**Product**
A two-fibre multimode patch cord with SC plugs at one end and LC plugs at the other.

**Who needs it and why**
Network technicians link older SC patch panels to LC transceivers in live racks. Some panels split a pair across ports that are not neighbours.

**Goals**
- 200,000 cords a year; works cost USD 4 or less, packed.
- Cable routes up to 0.8 m.
- Connect and release by hand, with 15 N or less, beside occupied ports.
- Loss of 0.5 dB or less per connection at 850 nm; 200 reconnections.
- End faces stay clean in transit.

**Must fit: SC adapter, IEC 61754-4**
- Ferrule 2.499 mm; nose bore 4.85 mm; plug outside 8.9 x 7.3 mm; key 1.7 mm wide.
- Sprung hooks hold ridges 6.7 mm across, 7.0 mm behind the mated tip (7.5 mm free).
- Contact force 7.8 to 11.8 N; ports 12.7 mm apart.

**Must fit: LC port, IEC 61754-20**
- Ferrule 1.249 mm; plug nose 4.47 mm square for 12.1 mm; nose bore 3.1 mm, 3.4 mm deep.
- Fixed shoulders 8.6 mm behind the plug's front, from 5.8 mm above its underside; keyway for a 3.3 mm wide root, 5.65 mm above the underside.
- Tip 9.9 mm ahead of the shoulders mated, 10.4 mm free.
- Contact force 5 to 6 N; ports 6.25 mm apart.

**Limits**
- Plug with strain relief: 70 mm or less from the ferrule tip, so that cabinet doors close.
- Fibre 50/125; bend radius 30 mm or more, packed and in use.

**Loads and surroundings**
- 50 N straight pull on either plug's cord, without unplugging or damage.
- 15 N sideways at the rear of either plug's rigid body, without lasting bend.
- 0 to 60 °C, up to 85% humidity.
- Plastics that stay in the rack: UL 94 V-0.

**Open**
Processes and suppliers.

# The design

**Four single plugs on one cord**

The ports fix the faces of this product, so my freedom lies behind them. The main cases are 50 N along the cord, 15 N across it, a finger between LC ports 6.25 mm apart, and damp air, which matters as soon as I think of nylon.

I first consider joining the plugs in pairs. A joined pair cannot serve a panel that splits its ports, so each plug stays single. The cord is a zipcord: two 3 mm jackets with a web that tears apart. A round two-fibre cable would need a breakout piece at each end. About 1 m of cord covers the 0.8 m route and leaves some slack. It is packed in a coil of about 50 mm radius.

**Pressing glass to glass**

The fibre is 0.125 mm and the ferrule bore 0.127 mm, so the glass can sit only 0.001 mm off the bore's centre, against a 0.050 mm core. I buy finished zirconia ferrules, which also resist wear over 200 matings. Each is pressed into a brass carrier that floats on a spring, and a mating pushes it back 0.5 mm.

The SC spring has 0.5 mm wire, a 3.1 mm mean diameter and 5 active coils. Its rate is 70,000 x 0.5⁴ / (8 x 3.1³ x 5) = 3.7 N/mm. Pressed 2.6 mm when mated, it gives 9.5 N. The LC port allows only 5 to 6 N, and the lengths stacked in a plug may stray by 0.25 mm either way. Seven coils of 0.38 mm wire, at 2.7 N/mm, would then give 4.8 to 6.2 N. So the LC spring has 8 coils of 0.34 mm wire at 2.16 mm mean diameter. Its rate is 1.45 N/mm, and it gives 5.5 N at 3.8 mm. With the carrier fully back, its coils are still 0.8 mm from closing up.

The SC carrier can retreat 1.0 mm and the LC carrier 1.2 mm. The LC's ears swing rearward while the port presses them down, so the plug must go past its mated place before it clicks, by an estimated 0.27 mm. Its ferrule then retreats 0.77 mm, which the travel allows.

**Taking the pull around the fibre**

The cord's pull must never reach the glass. Aramid yarn is crimped on a metal post at each plug, and the post passes the load to the housing.

In the SC plug the post belongs to a brass rear body that snaps into two side windows of the frame. A nylon post is the cheaper idea. At 15 N sideways and 10.7 mm from the sleeve's end to the post's root, the moment is 160 N·mm. The 3.6/2.4 mm post has a section modulus of 3.7 mm³, which makes 44 MPa. Damp nylon yields at about 45 MPa, so brass it is.

The LC plug is tighter. Its rear cap is nylon, moulded over a brass anchor tube of 2.7/1.8 mm that starts 1.7 mm inside the housing and so bridges the joint. The same side load acts 14.9 mm behind that joint: 224 N·mm over 1.55 mm³ is 144 MPa. Half-hard C360 brass yields at about 310 MPa and bears that even without help from the cap. In nylon the tube would fail where it leaves the cap: 15 x 7.9 / 1.55 = 76 MPa. A rim on the tube carries the straight pull into the cap: 50 N on 3.35 mm² is 15 MPa. The cap's two lugs then bear on the housing's windows with 50 / (2 x 0.46 x 1.7) = 32 MPa.

**Two ways to let go**

The SC adapter's hooks drop behind ridges on the frame, so a pull on the cord only loads the ridges. A separate grip slides 1.8 mm on the frame. Its ramps lift the hooks 0.4 mm above the ridges, then its front bars meet the ridges and draw the plug out.

The LC latch is a springy arm rooted at the front of the housing, with two ears and a lever. The lever could be pressed directly, but it ends 0.9 mm behind the 12.1 mm nose, almost in the port, and its free end would hook other cords when the plug is drawn back through a bundle. I add a collar with a trigger that covers the lever's end and slopes down toward the cord.

The arm is 0.75 mm thick at its knee and 3.3 mm wide, so a 50 N pull makes a mean 20 MPa of compression. The ears bear about 1.2 mm higher than the arm's root, however, and that tends to lift them. With nothing to hold them down, 50 x 1.16 / 0.40 mm³ gives about 146 MPa at the root, which nylon cannot bear. The port, or friction on its shoulders, must hold the ears with about 58 / 6.4 = 9 N. A steeper arm would need more, so I keep it at 12°.

**What the price decides**

For frames, grips, housings, rear caps and collars I choose one V-0 grade of PA6. It fills thin walls and bends enough for snaps. PEI would stay stiff in damp air but costs several times as much. The price of nylon is that I must size latch and snaps for its damp strength.

These pieces are injection moulded in two side halves with core slides, so windows open sideways and long bores have draft. Slits let frame and housing spread over their snaps. The SC grip then holds the frame's halves shut.

The LC barrel is cold formed from brass wire: it holds about 13 mm³ of metal, while the hexagon bar to turn it from would take 47 mm³. The SC holder, rear body and anchor tube are turned, and all brass is nickel plated. Crimp sleeves are 3003-H14 aluminium, the SC one cold formed with a step, the LC one cut from tube. Springs are coiled from stainless wire. Boots are moulded in a V-0 TPE and dust caps in LDPE. Ferrules, zipcord and the LC heat-shrink tube are bought, the cord's jacket and the tube in V-0 grades.

**From cut cord to capped plug**

Ferrules are pressed into their carriers, and a PTFE guide tube is pushed on each tail to lead the fibre in. Each plug is snapped together round its spring. Boots, shrink tubes, sleeves and collars wait on the jacket. The stripped fibre is fed into heat-cured epoxy, cured and cleaved. Then the collars go on, yarn and jacket are crimped, the tubes shrunk and the boots pushed over. Polishing and a loss measurement follow. SC grips and dust caps come last.

**Check against the brief**

- **Cost:** not costed; quotes for pieces, cord and handwork must be added up against USD 4 before release. One nylon grade, formed barrels and standard ferrules serve it.
- **Route of 0.8 m:** met, with about 1 m of cord.
- **Length:** met. From tip to boot end the SC plug is 62.1 mm and the LC plug 51.3 mm.
- **Neighbours:** met. The widest LC piece is the boot, 5.6 mm as moulded and about 5.7 mm once stretched over its seat, which leaves about 0.55 mm between plugs; SC grips leave 3.8 mm.
- **Force to connect and release:** to be tested. I estimate 3.7 N on the LC trigger; the SC pull depends on the adapter's hooks. A fingertip is wider than the 6.25 mm between LC ports, so it may also press the next plug's trigger and drop a live link. If a trial in a full panel confirms that, the trigger needs a narrower, raised pad.
- **SC contact force:** met. With 0.25 mm of stacked tolerance either way it runs from 8.6 to 10.5 N, which leaves the spring's own scatter 0.8 N above the lower limit of 7.8 N.
- **LC contact force:** not yet shown. It is 5.5 N nominally, and the same stack moves it by 0.25 x 1.45 = 0.36 N, so it runs from 5.1 to 5.9 N. That leaves little over 0.1 N for the spring's own scatter, so the springs are sorted by their load at 4.9 mm, and the real stack must be measured.
- **50 N pull:** by estimate not met at 60 °C, and to be tested at room temperature. The LC latch holds only while the port keeps its ears down; even then I estimate that a damp arm folds at 62 N at room temperature. By 60 °C nylon loses more than that margin, so a thicker arm or a stiffer grade has to be worked out.
- **15 N sideways:** by estimate not met at 60 °C, and to be tested at room temperature. The brass is safe, but I estimate that the skin of the damp LC rear cap starts to yield at 17 N, a thin margin that 60 °C uses up, so the cap needs a stronger grade too.
- **Loss, 200 reconnections, 0 to 60 °C and humidity:** to be tested. The latch strains an estimated 2.5% at each release.
- **Bend radius:** open. The coil's cord stays 40 mm or more from the centre, but its bends, above all those leading to the plugs, must be measured and eased where they fall below 30 mm. Behind the plugs it is to be tested: a quarter turn at 30 mm takes 47 mm of cord, more than either boot's length.
- **V-0:** unproven. The nylon's rating must hold at 0.3 mm, the wall of the SC frame's nose and the LC rear cap's snout, or another grade is needed. Boots, shrink tubes and the cord's jacket are ordered to V-0 at their own wall thickness too, but for them the rating has still to be shown: the boots thin to 0.55 mm and the shrink tubes to 0.25 mm. Such grades may cost more, and a stiffer TPE would change how the boots bend, so that has to be tested in the grade chosen.
- **Clean ends:** covered in transit by the four caps; a microscope must show that they arrive clean. Nothing seals against water.

Single plugs have one more price: the two legs look alike, so a crossed pair shows only when the link stays dark, and is cured by swapping two plugs. One jacket should carry a printed line, which isn't in the model yet.

design.py (build123d, millimetres) builds the pieces and their assembly, and ends with product, the parts list, where each made piece names the folder of its shop programs. Its other words: bodies: what moves as one, the first standing still; cables: drawn only; show: about six seconds of the product at work; yearly: how many are made in a year; spec: the ratings, loads, sizes and flows of such a product; tools: tool points with their payload.

FILE: design.py
"""Duplex multimode patch cord: two SC plugs and two LC plugs on a coiled zipcord.

Every piece lies along X, with its origin on the fibre's axis; X runs from a plug's front face toward the cord.
_AT and _END are places behind that face; _X is a place behind the piece's own front.
"""
from math import radians, tan

from build123d import *


DRAFT, PLAY, EDGE = 0.6, 0.2, 0.15
SLOPE = tan(radians(DRAFT))
SEAT_PLAY, SNAP_ROOM = 0.1, 0.15  # of a snapped piece in its seat, and how far it can go past its click
SHRINK_FIT, BOOT_FIT, LIP_FIT = 0.08, 0.25, 0.6  # interference of shrink tubes, boots and their lips
RECESS_L, RECESS_DEPTH = 1.8, 0.12  # sinks a gate's stub below a face that slides
MATED = 0.5  # how far its mate pushes a ferrule back

# Cord, crimps and guide tubes
CORD_D = 3
FIBRE_D, FIBRE_BORE, BUFFER_D, BUFFER_BORE = 0.125, 0.127, 0.9, 1
SC_POTTED, LC_POTTED = 5.8, 2.8  # length of buffer that is bonded in holder and barrel
THROAT_D, POINT_L = 0.6, 0.12  # ahead of it, a cone leads the glass into a throat that is narrower than the ferrule's entry
SC_GUIDE = {"outside": 1.8, "bore": 1.6, "length": 13.5}  # reaches the end of the crimp post
LC_GUIDE = {"outside": 1.4, "bore": 1.2, "length": 16.5}  # reaches the end of the anchor tube
TAIL_L, TAIL_FIT, TAIL_LEAD, TAIL_LAND = 3, 0.15, 0.3, 0.05  # a guide tube is stretched over its tail
CRIMP_BORE, WAITING_BORE = CORD_D - 0.3, CORD_D + PLAY  # a sleeve as crimped on the jacket, and while it slides on it

# SC plug face, IEC 61754-4
SC_FERRULE_D, SC_FERRULE_L, SC_NOSE_BORE, SC_NOSE_DEPTH = 2.499, 10.5, 4.85, 5
RIDGE_AT, RIDGE_END, RIDGE_W, RIDGE_H = 4.4, 5.4, 6.7, 3.4
SC_TIP_AT = RIDGE_END - 7 - MATED
GRIP_W, GRIP_H, GRIP_L = 8.9, 7.3, 26
KEY_AT, KEY_L, KEY_W, KEY_H = 6, 5.5, 1.7, 0.9  # underneath

# SC holder and spring
HOLDER_AT, FLANGE_D, FLANGE_L, NOTCH_D, NOTCH_OFFSET = 5.8, 4, 3.6, 1, 2.1
STEM_D, HOLDER_L, SC_TAIL_D = 2.4, 9, SC_GUIDE["bore"] + TAIL_FIT
HOLDER_BORE, HOLDER_SEAT = 2.48, SC_TIP_AT + SC_FERRULE_L - HOLDER_AT
SC_SPRING = {"wire": 0.5, "outer": 3.6, "active_coils": 5, "free_length": 8.1, "fitted_length": 6}  # 9.5 N mated
SC_SPRING_AT, SC_TRAVEL = HOLDER_AT + FLANGE_L, 1

# SC rear body and crimp
BODY_AT = SC_SPRING_AT + SC_TRAVEL
CUP_D, CUP_L, CUP_BORE, CUP_DEPTH = 4.6, 5.6, 3.8, SC_SPRING["fitted_length"] - SC_TRAVEL
BARB_X, BARB_L, BARB_LEAD, BARB_D, BARB_FLATS = 6.2, 0.9, 0.6, 5.5, 4
PILOT_L, POST_D, POST_BORE, BODY_L = 8.9, 3.6, 2.4, 14.7
SLEEVE_AT, SLEEVE_STEP, SLEEVE_CONE, SLEEVE_L = 20.5, 5, 1, 9.5
SLEEVE = {"cup": 4.4, "cup_bore": POST_D, "neck": 3.4, "neck_bore": CRIMP_BORE}  # as crimped
SLEEVE_BLANK = {"cup": 4.8, "cup_bore": 4.1, "neck": 3.8, "neck_bore": WAITING_BORE}
SC_JACKET_AT = SLEEVE_AT + SLEEVE_STEP + SLEEVE_CONE

# SC frame
FRAME_W, FRAME_H, FRAME_CORNER = 5.6, 5.5, 1.1
FRAME_L, FRAME_REAR_W, FRAME_REAR_CORNER, STOP_BORE, SLIT_W = 19.5, 6, 0.4, 2.9, 1.6
HOOK_SLOT_W, HOOK_SLOT_END = 5.2, 7.6
TAB_AT, TAB_END, TAB_LEAD, TAB_W, TAB_H = 8.7, 10.5, 1.2, 6.8, 2.3
PAD_AT, PAD_LEAD, PAD_W, FRAME_GATE_AT = 17.8, 0.9, 7.25, 7.3

# SC grip
GRIP_TRAVEL, GRIP_CORNER, GRIP_REAR_CORNER = 1.8, 0.5, 0.7
ROOM_W, ROOM_CORNER, GRIP_BARB_H = 7.3, 0.3, 2  # inside, behind the windows
WINDOW_AT, WINDOW_END, WINDOW_H, TAB_WINDOW_H = RIDGE_AT - GRIP_TRAVEL, 8.5, 4.1, 2.6
TRACK_H, TRACK_END, RAMP_AT, RAMP_END, RAMP_LOW, RAMP_HIGH = 5.5, 7.9, 3.8, 5.3, 2.85, 3.75
GRIP_GATE_AT = KEY_AT + KEY_L / 2
WAIST_AT, WAIST_END, WAIST_DEPTH = 15, 22.6, 0.1
GROOVE_AT, GROOVE_PITCH, GROOVE_W, GROOVE_DEPTH, FLANK_GROOVES, TOP_GROOVES = 16.5, 1.1, 0.4, 0.2, 6, 5
PANEL_AT, PANEL_L, PANEL_H, PANEL_DEPTH = 24.5, 1.8, 4.2, 0.1

# SC boot and dust cap
SC_BOOT_L, SC_BOOT_D, SC_BOOT_END_D = 40.5, 6.7, 4.4
NECK_D, NECK_L = 5.4, GRIP_L + GRIP_TRAVEL + 2 * PLAY - FRAME_L
SC_SLOT_X, SC_SLOT_PITCH, SC_SLOTS, SC_SLOT_W, SC_WEB = 15.5, 1.5, 16, 0.6, 1.5
SC_CAP_AT, SC_CAP = -5.4, {"head": 5.5, "head_l": 1.6, "shank": 4.1, "length": 8.8, "ferrule": SC_FERRULE_D, "fit": 0.1, "land_end": 4.8}

# LC plug face, IEC 61754-20
LC_FERRULE_D, LC_FERRULE_L, LC_NOSE_BORE, LC_NOSE_DEPTH = 1.249, 6.4, 3.1, 3.4
LC_SIDE, LC_CORNER, LC_L = 4.47, 0.4, 12.1
CATCH_AT, EAR_AT, EAR_LEAD, EAR_W, EAR_TOP = 8.6, 6.6, 1.2, 4.3, 4.7  # pressed, the ears lie level with the root
LC_TIP_AT = CATCH_AT - 9.9 - MATED
ROOT_AT, ROOT_END, ROOT_W, ROOT_TOP, LEVER_W = 1.1, 2.2, 3.3, 5.65 - LC_SIDE / 2, 2.3
KNEE_AT, ARM_RISE = 3.8, 12
BEND_AT, LATCH_END, LATCH_RISE, LATCH_SWING = 4.4, 13, 15, 19
ROOT_T, KNEE_T, LEVER_T, LEVER_TIP_T = 0.85, 0.75, 1.1, 0.5  # the arm thins toward the knee, to bend evenly; the lever is stiff

# LC barrel and spring
BARREL_AT, BARREL_L, BARREL_NOSE_D = LC_TIP_AT + 4.9, 7, 1.9
LC_STEM_D, LC_TAIL_D = 1.6, LC_GUIDE["bore"] + TAIL_FIT
HEX_X, HEX_L, HEX_FLATS = 0.9, 1, 2.8
BARREL_BORE, BARREL_SEAT = 1.235, LC_TIP_AT + LC_FERRULE_L - BARREL_AT
LC_SPRING = {"wire": 0.34, "outer": 2.5, "active_coils": 8, "free_length": 8.7, "fitted_length": 5.4}  # 5.5 N mated; soft, to stay within 5 to 6 N
LC_SPRING_AT, LC_TRAVEL = BARREL_AT + HEX_X + HEX_L, 1.2  # lets the plug go on past its mated place until the ears spring up

# LC rear cap, anchor tube and crimp
SNOUT_AT, SNOUT_SIDE, SNOUT_CORNER, SNOUT_BORE = LC_SPRING_AT + LC_TRAVEL, 3.3, 0.5, 2.6
LC_SLIT_AT, LC_SLIT_W, LC_GATE_AT = 4.2, 1.8, 2.4  # under the latch and underneath
LUG_AT, LUG_END, LUG_W, LUG_H = 8.7, 9.9, 4.4, 1.7
BAND_SIDE, BAND_AT, BAND_END = 5, LC_L + SNAP_ROOM, 14.2
SPIGOT_SIDE, SPIGOT_CORNER, SPIGOT_END = 3.7, 0.3, 19.1
ANCHOR_AT = LC_SPRING_AT + LC_SPRING["fitted_length"]  # inside the housing, so that brass bridges the joint
ANCHOR_D, ANCHOR_BORE, ANCHOR_L, RIM_D, RIM_X, RIM_L = CRIMP_BORE, 1.8, 13.1, 3.4, 2.4, 0.8
YARN_GROOVE_XS, YARN_GROOVE_W, YARN_GROOVE_D = (10.4, 11.7), 0.8, 2.45
CRIMP_D, CRIMP_TUBE, LC_SLEEVE_L = 3.85, (4.2, WAITING_BORE), 7  # the sleeve as crimped, and the tube for it
LC_JACKET_AT = ANCHOR_AT + ANCHOR_L + LC_TRAVEL + PLAY
SHRINK_X, SHRINK_L, SHRINK_WALL = 2, 13, 0.25

# LC collar, boot and dust cap
COLLAR_SIDE, COLLAR_CORNER, COLLAR_END = 4.9, 0.6, 20
COLLAR_HOLE = CORD_D + 0.3  # slides on the jacket
TRIGGER_AT, TRIGGER_W, TRIGGER_RISE, TRIGGER_SWING = 12.1, 3.2, 32, 22.5
CREST_AT, CREST_TOP, CREST_R = 14, 6.65, 1.5
TRIGGER_T, LEAF_AT, LEAF_T, LEAF_END = 0.5, 17, 0.45, 19.75  # upright thicknesses: the leaf thins from its root on, to bend evenly
TRIGGER_RIBS, RIB_PITCH, RIB_R = 4, 0.65, 0.22
HEEL_AT, HEEL_L, HEEL_W, HEEL_Z, HEEL_RISE = 15.6, 0.6, 1.6, 3.35, 24  # spares the leaf under a hard finger
LC_BOOT_L, LC_BOOT_D, LC_BOOT_END_D = 29.5, 5.6, 4.3
LC_SLOT_XS, LC_SLOT_W, LC_WEB = (19, 20.5, 23.5, 25), 0.5, 1.2
LC_CAP_AT, LC_CAP = -3.2, {"head": 4, "head_l": 0.9, "shank": 2.8, "length": 6.2, "ferrule": LC_FERRULE_D, "fit": 0.05, "land_end": 2.8}

# The coil round the Z axis, from the SC end: radius and height of the cord's web at each step, and its lean through one turn
COIL_START, COIL_STEP = -21, 30
COIL = [(48, 13.5), (50.5, 15.5), (52.5, 16), (53, 15), (51.5, 13), (50, 10.5), (49, 7), (48.5, 4.5), (48, 3), (45.5, 2.5), (42, 2), (42.5, 2),
        (44, 3), (45.5, 3.5), (47, 3.5), (48, 3), (49.5, 3), (52, 3.5), (53, 4), (52.5, 4), (53.5, 4), (52, 3.5), (48, 2), (48.5, 2),
        (52.5, 3), (54, 3.5), (53, 3.5), (54.5, 5), (56.5, 7.5), (58.5, 10), (58, 11.5), (54, 11.5), (48, 10), (44.5, 8), (49.5, 6.5)]
LEAN = [40, 5, -15, -20, -25, -20, -10, 0, 20, 55, 80, 75]


def across(x):
    """The plane across the axis at x."""
    return Plane.YZ.offset(x)


def revolved(*corners):
    """A round feature from the (x, diameter) corners of its half section."""
    with BuildPart() as part:
        with BuildSketch():
            Polygon(*[(x, d / 2) for x, d in corners])
        revolve(axis=Axis.X)
    return part.part


def tube(outside, bore, length):
    return revolved((0, bore), (0, outside), (length, outside), (length, bore))


def octagon(w, h, corner, crown=0):
    """Corners of a chamfered rectangle; a crown gives its top and bottom their draft."""
    edge = h / 2 - crown
    quarter = [(w / 2, edge - corner), (w / 2 - corner, edge)]
    half = quarter + ([(0, h / 2)] if crown else []) + [(-y, z) for y, z in quarter[::-1]]
    return half + [(-y, -z) for y, z in half]


def on_flanks(height, *corners):
    """A feature on each flank, from the (x, y) corners of its plan."""
    with BuildPart() as pair:
        with BuildSketch():
            Polygon(*corners)
            mirror(about=Plane.XZ)
        extrude(amount=height / 2, both=True)
    return pair.part


def window(start, end, height):
    """An opening through both flanks."""
    return on_flanks(height, (start, 0), (end, 0), (end, GRIP_W), (start, GRIP_W))


def boot_slots(places, width, web):
    """Pairs of slots that leave their webs at top and bottom, and at the flanks, in turn."""
    with BuildPart() as slots:
        for k, x in enumerate(places):
            with BuildSketch(across(x)):
                with PolarLocations(web / 2, 2, 90 * (k % 2)):
                    Rectangle(SC_BOOT_D, SC_BOOT_D, align=(Align.MIN, Align.CENTER))
            extrude(amount=width / 2, both=True)
    return slots.part


def zirconia_ferrule(d, length, tip_d, bevel, entry=0.7):
    # The tip is polished to a dome of R7 to R25 with the fibre in it; drawn flat
    return revolved((0, FIBRE_BORE), (0, tip_d), (bevel, d), (length - EDGE, d), (length, d - 2 * EDGE), (length, entry), (length - entry, FIBRE_BORE))


def gate_recess(x, z):
    with BuildPart() as recess:
        with Locations((x, 0, z)):
            Box(RECESS_L, GRIP_W, 2 * RECESS_DEPTH)
    return recess.part


def funnel(tail_d):
    """The mouth of a tail's bore: nearly as wide as the guide tube, so that the glass meets no ledge."""
    return tail_d - TAIL_FIT - 2 * TAIL_LAND


def tail(stem_d, tail_d, end):
    """The corners from a holder's stem to its end, which leads the guide tube on."""
    return (end - TAIL_L, stem_d), (end - TAIL_L, tail_d), (end - TAIL_LEAD, tail_d), (end, tail_d - TAIL_FIT)


def buffer_way(tail_d, end, potted):
    """The corners of a holder's bore from its end forward: funnel, the length in which the buffer is potted, and the cone to the throat."""
    mouth = funnel(tail_d)
    return (end, mouth), (end - (mouth - BUFFER_BORE) / 2, BUFFER_BORE), (end - potted, BUFFER_BORE), (end - potted - POINT_L, THROAT_D)


def coil_spring(wire, outer, fitted_length, **_):
    with BuildPart() as part:
        with BuildSketch():
            Circle(outer / 2)
            Circle(outer / 2 - wire, mode=Mode.SUBTRACT)
        extrude(amount=fitted_length)
    return part.part


def dust_cap(head, head_l, shank, length, ferrule, fit, land_end, floor=0.9):
    """A loose bore leads to a short land that grips the ferrule; the shank bottoms in the plug before the floor can touch the tip."""
    loose, tight = ferrule + SEAT_PLAY, ferrule - fit
    return revolved((0, 0), (0, head - 2 * EDGE), (EDGE, head), (head_l, head), (head_l, shank), (length, shank - 2 * SLOPE * (length - head_l)),
                    (length, loose + 2 * SLOPE * (length - land_end)), (land_end + 0.4, loose), (land_end, tight), (floor, tight), (floor, 0))


def make_sc_guide():
    return tube(**SC_GUIDE)


def make_sc_ferrule():
    return zirconia_ferrule(SC_FERRULE_D, SC_FERRULE_L, tip_d=1.9, bevel=0.5)


def make_sc_spring():
    return coil_spring(**SC_SPRING)


def make_sc_cap():
    return dust_cap(**SC_CAP)


def make_sc_holder():
    with BuildPart() as part:
        add(revolved((0, FLANGE_D), (FLANGE_L, FLANGE_D), (FLANGE_L, STEM_D), *tail(STEM_D, SC_TAIL_D, HOLDER_L),
                     *buffer_way(SC_TAIL_D, HOLDER_L, SC_POTTED), (HOLDER_SEAT, THROAT_D), (HOLDER_SEAT, HOLDER_BORE), (0, HOLDER_BORE)))
        with BuildSketch(across(0)):  # round notches for the frame's keys
            with PolarLocations(NOTCH_OFFSET, 2, 90):
                Circle(NOTCH_D / 2)
        extrude(amount=FLANGE_L, mode=Mode.SUBTRACT)
    return part.part


def make_sc_body():
    """Spring cup, barb, a pilot that fills the frame's mouth, and the crimp post."""
    # The post is knurled; drawn plain
    with BuildPart() as part:
        add(revolved((0, CUP_BORE), (0, CUP_D), (BARB_X, CUP_D), (BARB_X + BARB_LEAD, BARB_D), (BARB_X + BARB_L, BARB_D), (BARB_X + BARB_L, CUP_D),
                     (PILOT_L, CUP_D), (PILOT_L, POST_D), (BODY_L - EDGE, POST_D), (BODY_L, POST_D - 2 * EDGE),
                     (BODY_L, POST_BORE), (CUP_DEPTH, POST_BORE), (CUP_DEPTH, CUP_BORE)))
        with BuildSketch(across(CUP_L)):  # flats that key the barb in the frame's windows
            with PolarLocations(BARB_FLATS / 2, 2, 90):
                Rectangle(BARB_D, BARB_D, align=(Align.MIN, Align.CENTER))
        extrude(amount=PILOT_L - CUP_L, mode=Mode.SUBTRACT)
    return part.part


def stepped_sleeve(cup, cup_bore, neck, neck_bore):
    cone_end = SLEEVE_STEP + SLEEVE_CONE
    return revolved((0, cup_bore), (0, cup), (SLEEVE_STEP, cup), (cone_end, neck), (SLEEVE_L, neck),
                    (SLEEVE_L, neck_bore), (cone_end, neck_bore), (SLEEVE_STEP, cup_bore))


def make_sc_sleeve():
    """Its cup is crimped over the yarn on the post, its neck on the jacket."""
    # The crimp's hexagon and the aramid yarn under it are left out
    return stepped_sleeve(**SLEEVE)


def sc_frame_core():
    """The room in the frame: nose bore, stop wall, keyed chamber, seat of the rear body, and two slits that let it spread."""
    chamber, seat, step, taper = FLANGE_D + PLAY, CUP_D + SEAT_PLAY, BODY_AT - SNAP_ROOM, 0.05
    key, key_end = NOTCH_D - PLAY, SC_SPRING_AT - PLAY
    with BuildPart() as core:
        add(revolved((0, 0), (0, SC_NOSE_BORE + taper), (SC_NOSE_DEPTH, SC_NOSE_BORE - taper), (SC_NOSE_DEPTH, STOP_BORE), (HOLDER_AT, STOP_BORE),
                     (HOLDER_AT, chamber), (step, chamber + 2 * taper), (step, seat), (FRAME_L, seat + 3 * taper), (FRAME_L, 0)))
        with Locations((0, 0, NOTCH_OFFSET), (0, 0, -NOTCH_OFFSET)):  # round keys, pointed to find the notches; they end short of the spring
            add(revolved((HOLDER_AT, 0), (HOLDER_AT, key), (key_end - key, key - taper), (key_end, PLAY), (key_end, 0)), mode=Mode.SUBTRACT)
        with BuildSketch(across(FRAME_L)):
            Rectangle(SLIT_W, GRIP_H)
        extrude(amount=TAB_END + 0.5 - FRAME_L, taper=DRAFT)
    return core.part


def make_sc_frame():
    flank, slot, catch = FRAME_W / 2, HOOK_SLOT_W / 2, BODY_AT + BARB_X + BARB_L
    with BuildPart() as part:
        with BuildSketch(across(0)):
            Polygon(*octagon(FRAME_W, FRAME_H, FRAME_CORNER))
        extrude(amount=TAB_END)
        with BuildSketch(across(TAB_END)):
            Polygon(*octagon(FRAME_REAR_W, FRAME_H, FRAME_REAR_CORNER))
        extrude(amount=FRAME_L - TAB_END)
        # Ridges and slots for the adapter's hooks, and tabs that the grip pushes on
        add(on_flanks(RIDGE_H, (RIDGE_AT, slot), (RIDGE_END, slot), (RIDGE_END, RIDGE_W / 2), (RIDGE_AT, RIDGE_W / 2)))
        add(on_flanks(FRAME_H, (RIDGE_END, slot), (HOOK_SLOT_END - 0.4, slot), (HOOK_SLOT_END, flank), (RIDGE_END, flank)), mode=Mode.SUBTRACT)
        add(on_flanks(TAB_H, (TAB_AT, flank), (TAB_END, flank), (TAB_END, TAB_W / 2), (TAB_AT + TAB_LEAD, TAB_W / 2)))
        # Pads by which the grip holds the slit halves shut
        add(on_flanks(TAB_H, (PAD_AT, FRAME_REAR_W / 2), (FRAME_L, FRAME_REAR_W / 2), (FRAME_L, PAD_W / 2), (PAD_AT + PAD_LEAD, PAD_W / 2)))
        add([sc_frame_core(), gate_recess(FRAME_GATE_AT, -FRAME_H / 2)], mode=Mode.SUBTRACT)
        add(window(catch - BARB_L - SNAP_ROOM, catch, BARB_FLATS + PLAY), mode=Mode.SUBTRACT)  # for the rear body's barb
    return part.part


def sc_grip_core():
    """The room in the grip: a guide for the frame's nose, then a wider room with two barbs that snap behind the tabs."""
    high, barb, wall = FRAME_H + PLAY, (FRAME_REAR_W + PLAY) / 2, ROOM_W / 2 + EDGE
    with BuildPart() as core:
        with BuildSketch(across(WINDOW_END)):
            Polygon(*octagon(FRAME_W + PLAY, high, FRAME_CORNER))
        extrude(amount=-WINDOW_END, taper=-DRAFT)
        with BuildSketch(across(WINDOW_END)):
            Polygon(*octagon(ROOM_W, high, ROOM_CORNER))
        extrude(amount=GRIP_L - WINDOW_END, taper=-DRAFT)
        add(on_flanks(GRIP_BARB_H, (WINDOW_END, barb), (TAB_END + 0.5, barb), (TAB_END + 2.5, wall), (WINDOW_END, wall)), mode=Mode.SUBTRACT)
    return core.part

def make_sc_grip():
    rows = [(0, 0.25, 0.4), (0.4, 0, GRIP_CORNER), (WAIST_AT - 1, 0, GRIP_CORNER), (WAIST_AT, WAIST_DEPTH, GRIP_CORNER),
            (WAIST_END, WAIST_DEPTH, GRIP_CORNER), (WAIST_END + 0.6, 0, GRIP_REAR_CORNER), (GRIP_L, 0, GRIP_REAR_CORNER)]  # x, inset, corner
    bar = RIDGE_W / 2
    with BuildPart() as part:
        for x, inset, corner in rows:
            with BuildSketch(across(x)):
                Polygon(*octagon(GRIP_W - 2 * inset, GRIP_H - 2 * inset, corner, crown=SLOPE * GRIP_W / 2))
        loft(ruled=True)
        with BuildSketch(Plane.XY.offset(-GRIP_H / 2 - KEY_H)):  # key
            with Locations((KEY_AT + KEY_L / 2, 0)):
                SlotOverall(KEY_L, KEY_W)
        extrude(amount=KEY_H + EDGE)
        add([sc_grip_core(), gate_recess(GRIP_GATE_AT, -GRIP_H / 2 - KEY_H)], mode=Mode.SUBTRACT)
        # Tracks of the adapter's hooks: a bevel that spreads them, and a ramp that lifts them when the grip is pulled
        add(on_flanks(TRACK_H, (0, bar), (1, RAMP_HIGH), (RAMP_AT, RAMP_HIGH), (RAMP_END, RAMP_LOW),
                      (TRACK_END, RAMP_LOW), (TRACK_END, GRIP_W), (0, GRIP_W)), mode=Mode.SUBTRACT)
        # Between the tracks, the front bar lies level with the frame's ridge and is bevelled, so that a hook's tooth passes it
        add(on_flanks(WINDOW_H, (0, bar), (WINDOW_AT - 0.4, bar), (WINDOW_AT, bar - 0.1), (WINDOW_AT, GRIP_W), (0, GRIP_W)), mode=Mode.SUBTRACT)
        add(window(WINDOW_AT, WINDOW_END, WINDOW_H), mode=Mode.SUBTRACT)
        add(window(WINDOW_END, TAB_END, TAB_WINDOW_H), mode=Mode.SUBTRACT)
        for plane, size, count in ((Plane.XY, GRIP_W, FLANK_GROOVES), (Plane.XZ, GRIP_H, TOP_GROOVES)):  # finger grooves
            with BuildSketch(plane):
                with Locations(*[(GROOVE_AT + k * GROOVE_PITCH, size / 2 - WAIST_DEPTH - GROOVE_DEPTH) for k in range(count)]):
                    Trapezoid(GROOVE_W + EDGE, 2 * GROOVE_DEPTH, 70, rotation=180, align=(Align.CENTER, Align.MAX))
                mirror(about=Plane.XZ)
            extrude(amount=GRIP_W, both=True, mode=Mode.SUBTRACT)
        with Locations((PANEL_AT, GRIP_W / 2), (PANEL_AT, -GRIP_W / 2)):
            Box(PANEL_L, 2 * PANEL_DEPTH, PANEL_H, mode=Mode.SUBTRACT)
    return part.part


def boot_core(seat, seat_at, seat_end, length):
    """A boot's bore: a lip that snaps over the front edge of its seat, a length that grips the seat, then a taper to the cord."""
    lip, tight = seat - LIP_FIT, seat - BOOT_FIT
    return revolved((0, 0), (0, tight), (0.4, lip), (seat_at, lip), (seat_at, tight), (seat_end, tight), (length, CORD_D + PLAY), (length, 0))


def sc_boot_core():
    return boot_core(SLEEVE["cup"], SLEEVE_AT - FRAME_L, SLEEVE_AT + SLEEVE_STEP - FRAME_L, SC_BOOT_L)


def make_sc_boot():
    with BuildPart() as part:
        add(revolved((0, 0), (0, NECK_D), (NECK_L, NECK_D), (NECK_L, SC_BOOT_D), (SC_BOOT_L - EDGE, SC_BOOT_END_D),
                     (SC_BOOT_L, SC_BOOT_END_D - 2 * EDGE), (SC_BOOT_L, 0)))
        add(sc_boot_core(), mode=Mode.SUBTRACT)
        add(boot_slots([SC_SLOT_X + k * SC_SLOT_PITCH for k in range(SC_SLOTS)], SC_SLOT_W, SC_WEB), mode=Mode.SUBTRACT)
    return part.part


def make_lc_guide():
    return tube(**LC_GUIDE)


def make_lc_ferrule():
    return zirconia_ferrule(LC_FERRULE_D, LC_FERRULE_L, tip_d=0.8, bevel=0.4)


def make_lc_spring():
    return coil_spring(**LC_SPRING)


def make_lc_cap():
    return dust_cap(**LC_CAP)


def make_lc_barrel():
    with BuildPart() as part:
        add(revolved((0, BARREL_NOSE_D), (HEX_X + HEX_L, BARREL_NOSE_D), (HEX_X + HEX_L, LC_STEM_D), *tail(LC_STEM_D, LC_TAIL_D, BARREL_L),
                     *buffer_way(LC_TAIL_D, BARREL_L, LC_POTTED), (BARREL_SEAT, THROAT_D), (BARREL_SEAT, BARREL_BORE), (0, BARREL_BORE)))
        with BuildSketch(across(HEX_X)):
            RegularPolygon(HEX_FLATS / 2, 6, major_radius=False, rotation=90)
            Circle(BARREL_NOSE_D / 2, mode=Mode.SUBTRACT)
        extrude(amount=HEX_L)
    return part.part


def lever_top(x):
    return EAR_TOP + (x - CATCH_AT) * tan(radians(LATCH_RISE))


def lc_housing_core():
    """The room in the housing: nose bore, stop wall, hexagon pocket, seat of the rear cap, and two round-ended slits that let it spread."""
    stop, step, hole, seat, taper = BARREL_AT + HEX_X, SNOUT_AT - SNAP_ROOM, BARREL_NOSE_D + PLAY, SNOUT_SIDE + SEAT_PLAY, 0.04
    slit = LC_SLIT_W / 2
    mouth = slit + SLOPE * (LC_L - LC_SLIT_AT)
    with BuildPart() as core:
        add(revolved((0, 0), (0, LC_NOSE_BORE + taper), (LC_NOSE_DEPTH, LC_NOSE_BORE - taper), (LC_NOSE_DEPTH, hole), (stop, hole), (stop, 0)))
        with BuildSketch(across(stop)):
            RegularPolygon((HEX_FLATS + PLAY) / 2, 6, major_radius=False, rotation=90)
        extrude(amount=step - stop)
        with BuildSketch(across(step)):
            Polygon(*octagon(seat, seat, SNOUT_CORNER))
        extrude(amount=LC_L - step, taper=-DRAFT)
        with BuildSketch() as plan:
            Polygon((LC_SLIT_AT, -slit), (LC_L, -mouth), (LC_L, mouth), (LC_SLIT_AT, slit))
            fillet(plan.vertices().group_by(Axis.X)[0], slit - SEAT_PLAY)
        extrude(amount=LC_SIDE / 2 + EDGE, both=True)
    return core.part


def make_lc_housing():
    roof, slot_end = LC_SIDE / 2, (ROOT_END, ROOT_TOP - ROOT_T)
    knee, heel = (KNEE_AT, ROOT_TOP - KNEE_T), (CATCH_AT, EAR_TOP - LEVER_T)
    ramp = (EAR_AT, ROOT_TOP + (EAR_AT - KNEE_AT) * tan(radians(ARM_RISE)))
    with BuildPart() as part:
        with BuildSketch(across(0)):
            RectangleRounded(LC_SIDE, LC_SIDE, LC_CORNER)
        extrude(amount=LC_L)
        chamfer(part.faces().sort_by(Axis.X)[0].edges(), 0.25)
        with BuildSketch(Plane.XZ) as side:  # latch: root, and arm as far as the catch
            Polygon((ROOT_AT, roof - EDGE), (KNEE_AT, roof - EDGE), (KNEE_AT, roof), (ROOT_END, roof), slot_end, knee, heel, ramp,
                    (KNEE_AT, ROOT_TOP), (ROOT_AT, ROOT_TOP))
            fillet(side.vertices().sort_by_distance((ROOT_AT, ROOT_TOP))[0], LC_CORNER)
            fillet(side.vertices().sort_by_distance(slot_end)[:2], EDGE)
        extrude(amount=ROOT_W / 2, both=True)
        with BuildSketch(Plane.XZ):  # ears with a lead-in
            Polygon(ramp, heel, (CATCH_AT, EAR_TOP), (EAR_AT + EAR_LEAD, lever_top(EAR_AT + EAR_LEAD)))
        extrude(amount=EAR_W / 2, both=True)
        with BuildSketch(Plane.XZ):  # lever
            Polygon(heel, (LATCH_END, lever_top(LATCH_END) - LEVER_TIP_T), (LATCH_END, lever_top(LATCH_END)), (CATCH_AT, EAR_TOP))
        extrude(amount=LEVER_W / 2, both=True)
        add([lc_housing_core(), gate_recess(LC_GATE_AT, -roof)], mode=Mode.SUBTRACT)
        add(window(LUG_AT - SNAP_ROOM, LUG_END, LUG_H + SEAT_PLAY), mode=Mode.SUBTRACT)
    return part.part


def anchor_outline():
    return revolved((0, 0), (0, ANCHOR_D), (RIM_X, ANCHOR_D), (RIM_X, RIM_D), (RIM_X + RIM_L, RIM_D),
                    (RIM_X + RIM_L, ANCHOR_D), (ANCHOR_L, ANCHOR_D), (ANCHOR_L, 0))


def make_lc_anchor():
    # Behind its rim it is knurled, against turning in the rear cap; drawn plain
    with BuildPart() as part:
        add(anchor_outline())
        add(tube(ANCHOR_BORE, 0, ANCHOR_L), mode=Mode.SUBTRACT)
        with Locations(*[(x, 0) for x in YARN_GROOVE_XS]):  # grooves that take the yarn
            add(tube(RIM_D, YARN_GROOVE_D, YARN_GROOVE_W), mode=Mode.SUBTRACT)
    return part.part


def lc_rear_core():
    """The spring's room in the rear cap."""
    return revolved((SNOUT_AT, 0), (SNOUT_AT, SNOUT_BORE + 2 * SLOPE * (ANCHOR_AT - SNOUT_AT)), (ANCHOR_AT, SNOUT_BORE), (ANCHOR_AT, 0))


def make_lc_rear():
    """Moulded over the anchor tube, whose rim takes the pull of the cord."""
    flank = SNOUT_SIDE / 2
    with BuildPart() as part:
        with BuildSketch(across(BAND_AT)):
            RectangleRounded(BAND_SIDE, BAND_SIDE, COLLAR_CORNER)
        extrude(amount=BAND_END - BAND_AT)
        chamfer(part.edges().filter_by(Plane.YZ), EDGE)
        with BuildSketch(across(SNOUT_AT)):
            Polygon(*octagon(SNOUT_SIDE, SNOUT_SIDE, SNOUT_CORNER))
        extrude(amount=BAND_AT - SNOUT_AT)
        add(on_flanks(LUG_H, (LUG_AT, flank), (LUG_END, flank), (LUG_END, LUG_W / 2), (LUG_END - 0.3, LUG_W / 2)))
        with BuildSketch(across(BAND_END)):
            RectangleRounded(SPIGOT_SIDE, SPIGOT_SIDE, SPIGOT_CORNER)
        extrude(amount=SPIGOT_END - BAND_END)
        add([lc_rear_core(), anchor_outline().moved(Pos(ANCHOR_AT))], mode=Mode.SUBTRACT)
    return part.part


def lc_collar_core():
    """The collar's square bore, and the hole in its end wall, which the crimp sleeve traps."""
    floor = SPIGOT_END + PLAY
    with BuildPart() as core:
        with BuildSketch(across(floor)):
            RectangleRounded(SPIGOT_SIDE + SEAT_PLAY, SPIGOT_SIDE + SEAT_PLAY, SPIGOT_CORNER)
        extrude(amount=TRIGGER_AT - floor, taper=-DRAFT)
        add(Pos(floor) * tube(COLLAR_HOLE, 0, COLLAR_END - floor))
    return core.part


def trigger_top(x, under=0):
    """A point on the trigger's back, or so far under it."""
    return x, CREST_TOP - (x - CREST_AT) * tan(radians(TRIGGER_RISE)) - under


def make_lc_collar():
    roof, tip, heel_end = COLLAR_SIDE / 2, lever_top(TRIGGER_AT) + SEAT_PLAY, HEEL_AT + HEEL_L
    crests = trigger_top(CREST_AT), trigger_top(CREST_AT, TRIGGER_T)
    with BuildPart() as part:
        with BuildSketch(across(BAND_END)):
            RectangleRounded(COLLAR_SIDE, COLLAR_SIDE, COLLAR_CORNER)
        extrude(amount=COLLAR_END - BAND_END)
        chamfer(part.edges().filter_by(Plane.YZ), EDGE)
        with BuildSketch(Plane.XZ) as side:  # trigger: an arch whose tip lies over the latch's lever, with ribs for the finger
            Polygon((COLLAR_END, roof - EDGE), trigger_top(COLLAR_END), crests[0], (TRIGGER_AT, tip + TRIGGER_T), (TRIGGER_AT, tip), crests[1],
                    trigger_top(LEAF_AT, LEAF_T), (LEAF_END, roof), (LEAF_AT, roof), (LEAF_AT, roof - EDGE))
            fillet([side.vertices().sort_by_distance(crest)[0] for crest in crests], CREST_R)
            fillet(side.vertices().sort_by_distance((LEAF_END, roof))[0], 0.12)
            with Locations(*[trigger_top(CREST_AT + k * RIB_PITCH, RIB_R / 2) for k in range(1, TRIGGER_RIBS + 1)]):
                Circle(RIB_R)
        extrude(amount=TRIGGER_W / 2, both=True)
        with BuildSketch(Plane.XZ):  # heel: its sole lands flat, just after the lever has met the band
            Polygon((HEEL_AT, HEEL_Z + HEEL_L * tan(radians(HEEL_RISE))), (heel_end, HEEL_Z), trigger_top(heel_end, EDGE), trigger_top(HEEL_AT, EDGE))
        extrude(amount=HEEL_W / 2, both=True)
        add(lc_collar_core(), mode=Mode.SUBTRACT)
    return part.part


def make_lc_sleeve():
    """Its front is crimped over the yarn on the anchor tube, its rear on the jacket."""
    # The crimp's hexagon and the aramid yarn under it are left out
    return tube(CRIMP_D, CRIMP_BORE, LC_SLEEVE_L)


def make_lc_shrink():
    """As shrunk on the crimp sleeve and the jacket; its front edge takes the boot's lip."""
    step, walls, tight = LC_SLEEVE_L - SHRINK_X, 2 * SHRINK_WALL, CRIMP_D - SHRINK_FIT
    return revolved((0, tight), (0, CRIMP_D + walls), (step, CRIMP_D + walls), (step + 1, CORD_D + walls), (SHRINK_L, CORD_D + walls),
                    (SHRINK_L, CORD_D), (step + 1, CORD_D), (step, tight))


def lc_boot_core():
    return boot_core(CRIMP_D + 2 * SHRINK_WALL, SHRINK_X, LC_SLEEVE_L, LC_BOOT_L)


def make_lc_boot():
    with BuildPart() as part:
        add(revolved((0, 0), (0, LC_BOOT_D - 2 * EDGE), (EDGE, LC_BOOT_D), (LC_BOOT_L - EDGE, LC_BOOT_END_D), (LC_BOOT_L, LC_BOOT_END_D - 2 * EDGE), (LC_BOOT_L, 0)))
        add(lc_boot_core(), mode=Mode.SUBTRACT)
        add(boot_slots(LC_SLOT_XS, LC_SLOT_W, LC_WEB), mode=Mode.SUBTRACT)
    return part.part


def lying(x, y, z, heading, lift=0, roll=0):
    """A plug's place: the middle of its front face, the way to its cord, and how far its boot is lifted."""
    return Pos(x, y, z) * Rot(Z=heading) * Rot(Y=-lift) * Rot(X=roll)


SC = [lying(-35.9, -83, 3.8, 30, 5.5), lying(-43.8, -74.3, 4.1, 25.4, 6.3, -8)]
LC = [lying(74.6, -54.1, 3, 177.5, roll=-20), lying(76.5, -47.2, LC_BOOT_D / 2, 180)]
GRIP_BACK = [GRIP_TRAVEL, 0]

if __name__ == "__main__":
    sc_guide, lc_guide = make_sc_guide(), make_lc_guide()
    sc_ferrule, sc_holder, sc_spring, sc_frame, sc_body = make_sc_ferrule(), make_sc_holder(), make_sc_spring(), make_sc_frame(), make_sc_body()
    sc_sleeve, sc_boot, sc_grip, sc_cap = make_sc_sleeve(), make_sc_boot(), make_sc_grip(), make_sc_cap()
    lc_ferrule, lc_barrel, lc_spring, lc_housing, lc_rear = make_lc_ferrule(), make_lc_barrel(), make_lc_spring(), make_lc_housing(), make_lc_rear()
    lc_anchor, lc_collar, lc_sleeve, lc_shrink = make_lc_anchor(), make_lc_collar(), make_lc_sleeve(), make_lc_shrink()
    lc_boot, lc_cap = make_lc_boot(), make_lc_cap()
    assembly = Compound(children=[
        *[plug * sc_frame for plug in SC],  # SC frame
        *[plug * Pos(SC_TIP_AT) * sc_ferrule for plug in SC],  # SC ferrule
        *[plug * Pos(HOLDER_AT) * sc_holder for plug in SC],  # SC holder
        *[plug * Pos(HOLDER_AT + HOLDER_L - TAIL_L) * sc_guide for plug in SC],  # SC guide tube
        *[plug * Pos(SC_SPRING_AT) * Rot(Y=90) * sc_spring for plug in SC],  # SC spring
        *[plug * Pos(BODY_AT) * sc_body for plug in SC],  # SC rear body
        *[plug * Pos(SLEEVE_AT) * sc_sleeve for plug in SC],  # SC crimp sleeve
        *[plug * Pos(FRAME_L) * sc_boot for plug in SC],  # SC boot
        *[plug * Pos(back) * sc_grip for plug, back in zip(SC, GRIP_BACK)],  # SC grip
        *[plug * Pos(SC_CAP_AT) * sc_cap for plug in SC],  # SC dust cap
        *[plug * lc_housing for plug in LC],  # LC housing
        *[plug * Pos(LC_TIP_AT) * lc_ferrule for plug in LC],  # LC ferrule
        *[plug * Pos(BARREL_AT) * lc_barrel for plug in LC],  # LC barrel
        *[plug * Pos(BARREL_AT + BARREL_L - TAIL_L) * lc_guide for plug in LC],  # LC guide tube
        *[plug * Pos(LC_SPRING_AT) * Rot(Y=90) * lc_spring for plug in LC],  # LC spring
        *[plug * lc_rear for plug in LC],  # LC rear cap
        *[plug * Pos(ANCHOR_AT) * lc_anchor for plug in LC],  # LC anchor tube
        *[plug * lc_collar for plug in LC],  # LC trigger collar
        *[plug * Pos(COLLAR_END) * lc_sleeve for plug in LC],  # LC crimp sleeve
        *[plug * Pos(COLLAR_END + SHRINK_X) * lc_shrink for plug in LC],  # LC shrink tube
        *[plug * Pos(COLLAR_END) * Rot(X=45) * lc_boot for plug in LC],  # LC boot
        *[plug * Pos(LC_CAP_AT) * lc_cap for plug in LC],  # LC dust cap
    ])

GREY, BEIGE, WHITE, ORANGE = "#bdb7ae plastic", "#bfa98f plastic", "#f2f2f2 plastic", "#f4501e plastic"
HOUSING_GRADE = "PA6 V0"


def on(plug, x, y=0, z=0):
    """A point of a plug, in the product."""
    return list((plug * Pos(x, y, z)).position)


def rearward(plug, way=1):
    return list(Plane(plug).x_dir * way)

def cord_leg(n):
    """One leg of the bought 50/125 zipcord: its V-0 jacket, and in each plug the buffered fibre and the bare glass, which runs on to the ferrule's tip."""
    # The yarn, the web between the legs and the epoxy round the fibre are left out
    sc, lc, side = SC[n - 1], LC[n - 1], (n - 1.5) * CORD_D
    sc_end, lc_end = FRAME_L + SC_BOOT_L, COLLAR_END + LC_BOOT_L
    web = [Rot(Z=COIL_START + k * COIL_STEP) * Pos(r, 0, z) * Rot(Y=-LEAN[k % len(LEAN)]) for k, (r, z) in enumerate(COIL)]
    line = [Vector(on(sc, sc_end)), *(place.position for place in web), Vector(on(lc, lc_end))]
    coil = [["cord", on(place, 0, 0, side), list((after - before).normalized())] for place, before, after in zip(web, line, line[2:])]
    jacket = [["cord", on(sc, x), rearward(sc)] for x in (SC_JACKET_AT, sc_end)] + coil + [["cord", on(lc, x), rearward(lc, -1)] for x in (lc_end, LC_JACKET_AT)]
    cables = [{"d": CORD_D, "finish": ORANGE, "through": jacket}]
    for ferrule, plug, tip_at, stripped, crimp in ((f"SC ferrule {n}", sc, SC_TIP_AT, HOLDER_AT + HOLDER_L - SC_POTTED, SC_JACKET_AT),
                                                   (f"LC ferrule {n}", lc, LC_TIP_AT, BARREL_AT + BARREL_L - LC_POTTED, LC_JACKET_AT)):
        tip, seat, end = ([body, on(plug, x), rearward(plug)] for body, x in ((ferrule, tip_at), (ferrule, stripped), ("cord", crimp)))
        cables += [{"d": BUFFER_D, "finish": WHITE, "through": [seat, end]}, {"d": FIBRE_D, "finish": "clear", "through": [tip, seat]}]
    return cables


def slide(name, plug, carrier, travel, **more):
    return {"name": name, "type": "slide", "on": carrier, "moves": name, "at": on(plug, 0), "axis": rearward(plug), "range": travel, **more}


def steps(plug, first, *rest):
    """Copies that go on along the plug's axis: a positive travel from the cord's side, a negative one from the front."""
    # A plug is snapped together first, and the fibre bonded through its guide tube, while collar, sleeve, shrink tube and boot wait on the jacket
    return [{"put": [first]}, *({"put": [copy], "from": rearward(plug, travel / abs(travel)), "travel": abs(travel)} for copy, travel in rest)]


def sc_plug(n):
    plug, back, guide = SC[n - 1], GRIP_BACK[n - 1], f"SC guide tube-{n}"
    floating, sliding, capping = f"SC ferrule {n}", f"SC grip {n}", f"SC cap {n}"
    frame, ferrule, holder, spring, body, sleeve, boot, grip, cap = (f"SC {piece}-{n}" for piece in (
        "frame", "ferrule", "holder", "spring", "rear body", "crimp sleeve", "boot", "grip", "dust cap"))
    return {
        "bodies": {floating: [holder, ferrule, guide], sliding: [grip], capping: [cap]},
        "joins": [[ferrule, holder, "press"], [guide, holder, "press"], [body, frame, "snap"],
                  [sleeve, body, "crimp"], [boot, sleeve, "snap"], [grip, frame, "snap"]],
        "joints": [slide(floating, plug, "cord", [0, SC_TRAVEL]), slide(sliding, plug, "cord", [-back, GRIP_TRAVEL - back], holds_by="hand"),
                   slide(capping, plug, floating, [-8, 0], loose=True)],
        "stops": [{"joint": floating, "at": 0, "between": [holder, frame]}, {"joint": floating, "at": SC_TRAVEL, "between": [holder, body]},
                  *({"joint": sliding, "at": end - back, "between": [grip, frame]} for end in (0, GRIP_TRAVEL))],
        "springs": [{"copy": spring, "from": [floating, on(plug, SC_SPRING_AT)], "to": ["cord", on(plug, BODY_AT + CUP_DEPTH)]}],
        "order": [{"group": f"SC plug {n}", "steps": steps(plug, holder, (ferrule, -5), (guide, 5), (spring, 17), (body, 17), (frame, -25),
                                                           (sleeve, 8), (boot, 15), (grip, -35), (cap, -8))},
                  {"put": [f"@SC plug {n}"], "from": [0, 0, 1], "travel": 20}]}


def lc_plug(n):
    plug, guide, sideways = LC[n - 1], f"LC guide tube-{n}", Plane(LC[n - 1]).y_dir
    floating, capping, latch, trigger = f"LC ferrule {n}", f"LC cap {n}", f"latch {n}", f"trigger {n}"
    housing, ferrule, barrel, spring, rear, anchor, collar, sleeve, shrink, boot, cap = (f"LC {piece}-{n}" for piece in (
        "housing", "ferrule", "barrel", "spring", "rear cap", "anchor tube", "trigger collar", "crimp sleeve", "shrink tube", "boot", "dust cap"))
    leaf_x, leaf_z = trigger_top((LEAF_AT + COLLAR_END) / 2, TRIGGER_T / 2)
    return {
        "bodies": {floating: [barrel, ferrule, guide], capping: [cap]},
        "joins": [[ferrule, barrel, "press"], [guide, barrel, "press"], [rear, anchor, "overmould"], [rear, housing, "snap"],
                  [sleeve, anchor, "crimp"], [shrink, sleeve, "press"], [boot, shrink, "snap"]],
        "joints": [slide(floating, plug, "cord", [0, LC_TRAVEL]), slide(capping, plug, floating, [-6, 0], loose=True)],
        "stops": [{"joint": floating, "at": 0, "between": [barrel, housing]}, {"joint": floating, "at": LC_TRAVEL, "between": [barrel, rear]},
                  {"joint": trigger, "at": TRIGGER_SWING, "between": [latch, rear]}],
        "limbs": [{"name": latch, "of": housing, "box": [[BEND_AT, -EAR_W, LC_SIDE / 2 + 0.15], [BAND_END, EAR_W, CREST_TOP]],
                   "at": on(plug, BEND_AT, 0, ROOT_TOP - KNEE_T / 2), "axis": list(sideways), "range": [0, LATCH_SWING]},
                  {"name": trigger, "of": collar, "box": [[LC_L, -TRIGGER_W, COLLAR_SIDE / 2 + 0.1], [leaf_x, TRIGGER_W, CREST_TOP + 1]],
                   "at": on(plug, leaf_x, 0, leaf_z), "axis": list(-sideways), "range": [0, TRIGGER_SWING]}],
        "followers": [{"joint": latch, "between": [latch, trigger], "toward": -1}],
        "springs": [{"copy": spring, "from": [floating, on(plug, LC_SPRING_AT)], "to": ["cord", on(plug, ANCHOR_AT)]}],
        "order": [{"group": f"LC rear {n}", "steps": steps(plug, anchor, (rear, -15))},
                  {"group": f"LC plug {n}", "steps": steps(plug, barrel, (ferrule, -5), (guide, 5), (spring, 20), (f"@LC rear {n}", 20), (housing, -16),
                                                           (collar, 15), (sleeve, 8), (shrink, 8), (boot, 18), (cap, -6))},
                  {"put": [f"@LC plug {n}"], "from": [0, 0, 1], "travel": 20}]}


def made(material, finish, *names, **flags):
    return {name: {"folder": name.lower().replace(" ", "_"), "material": material, "finish": finish, **flags} for name in names}


def both(name, value):
    return {f"{name} {n}": value for n in (1, 2)}


PLUGS = [lc_plug(2), lc_plug(1), sc_plug(2), sc_plug(1)]
product = {
    "name": "Duplex multimode SC-LC patch cord",
    "yearly": 200000,
    "pieces": {
        **made(HOUSING_GRADE, WHITE, "SC frame"),
        **made(HOUSING_GRADE, GREY, "SC grip"),
        **made(HOUSING_GRADE, BEIGE, "LC housing", "LC rear cap", "LC trigger collar"),
        **made("TPE V0", GREY, "SC boot"),
        **made("TPE V0", WHITE, "LC boot"),
        **made("LDPE", WHITE, "SC dust cap", "LC dust cap", flexible=True),  # their thin walls stretch over the ferrules
        **made("brass C360", "nickel", "SC holder", "SC rear body", "LC anchor tube"),
        **made("brass C260", "nickel", "LC barrel"),
        **made("aluminium 3003-H14", "aluminium", "SC crimp sleeve", "LC crimp sleeve", set=True),
        **made("stainless steel 304", "stainless steel", "SC spring", "LC spring"),
        **made("PTFE", WHITE, "SC guide tube", "LC guide tube", flexible=True),  # thin hose, stretched over the tails
        "SC ferrule": {"bought": "zirconia ferrule 2.5 x 10.5, bore 0.127, UPC", "material": "ceramic", "finish": "white ceramic", "grams": 0.3},
        "LC ferrule": {"bought": "zirconia ferrule 1.25 x 6.4, bore 0.127, UPC", "material": "ceramic", "finish": "white ceramic", "grams": 0.05},
        "LC shrink tube": {"bought": "polyolefin heat-shrink tube 4.8 / 2.4 x 13, V-0", "material": "polyolefin", "finish": WHITE, "grams": 0.03},
    },
    "bodies": {"cord": ["SC frame-1"], **{name: copies for plug in PLUGS for name, copies in plug["bodies"].items()}},
    **{key: [row for plug in PLUGS for row in plug.get(key, [])] for key in ("joins", "joints", "stops", "limbs", "followers", "springs", "order")},
    "cables": cord_leg(1) + cord_leg(2),
    "show": [{"move": {**both("SC cap", -8), **both("LC cap", -6)}, "seconds": 1.2},
             {"move": {"SC grip 1": -GRIP_TRAVEL, **both("SC ferrule", MATED), **both("LC ferrule", MATED)}, "seconds": 1},
             {"move": {"SC grip 1": 0, "SC grip 2": GRIP_TRAVEL, **both("trigger", TRIGGER_SWING)}, "seconds": 1.2},
             {"move": {**both("SC ferrule", 0), **both("LC ferrule", 0)}, "seconds": 0.6},
             {"move": {"SC grip 2": 0, **both("trigger", 0)}, "seconds": 1},
             {"move": {**both("SC cap", 0), **both("LC cap", 0)}, "seconds": 1}],
    "spec": {"mates": [["LC housing-2", "LC plug"], ["SC grip-1", "SC plug"]], "watts": 0,
             "swap": {"pull": rearward(LC[1]), "grip": "LC trigger collar-2", "release": "trigger 2", "tools": False},
             "work": [{"drive": "trigger 2", "by": "finger", "out": "latch 2", "travel": 18}],
             "loads": [{"on": "SC crimp sleeve-1", "newtons": 50, "way": rearward(SC[0])}, {"on": "LC crimp sleeve-2", "newtons": 50, "way": rearward(LC[1])}]},
}
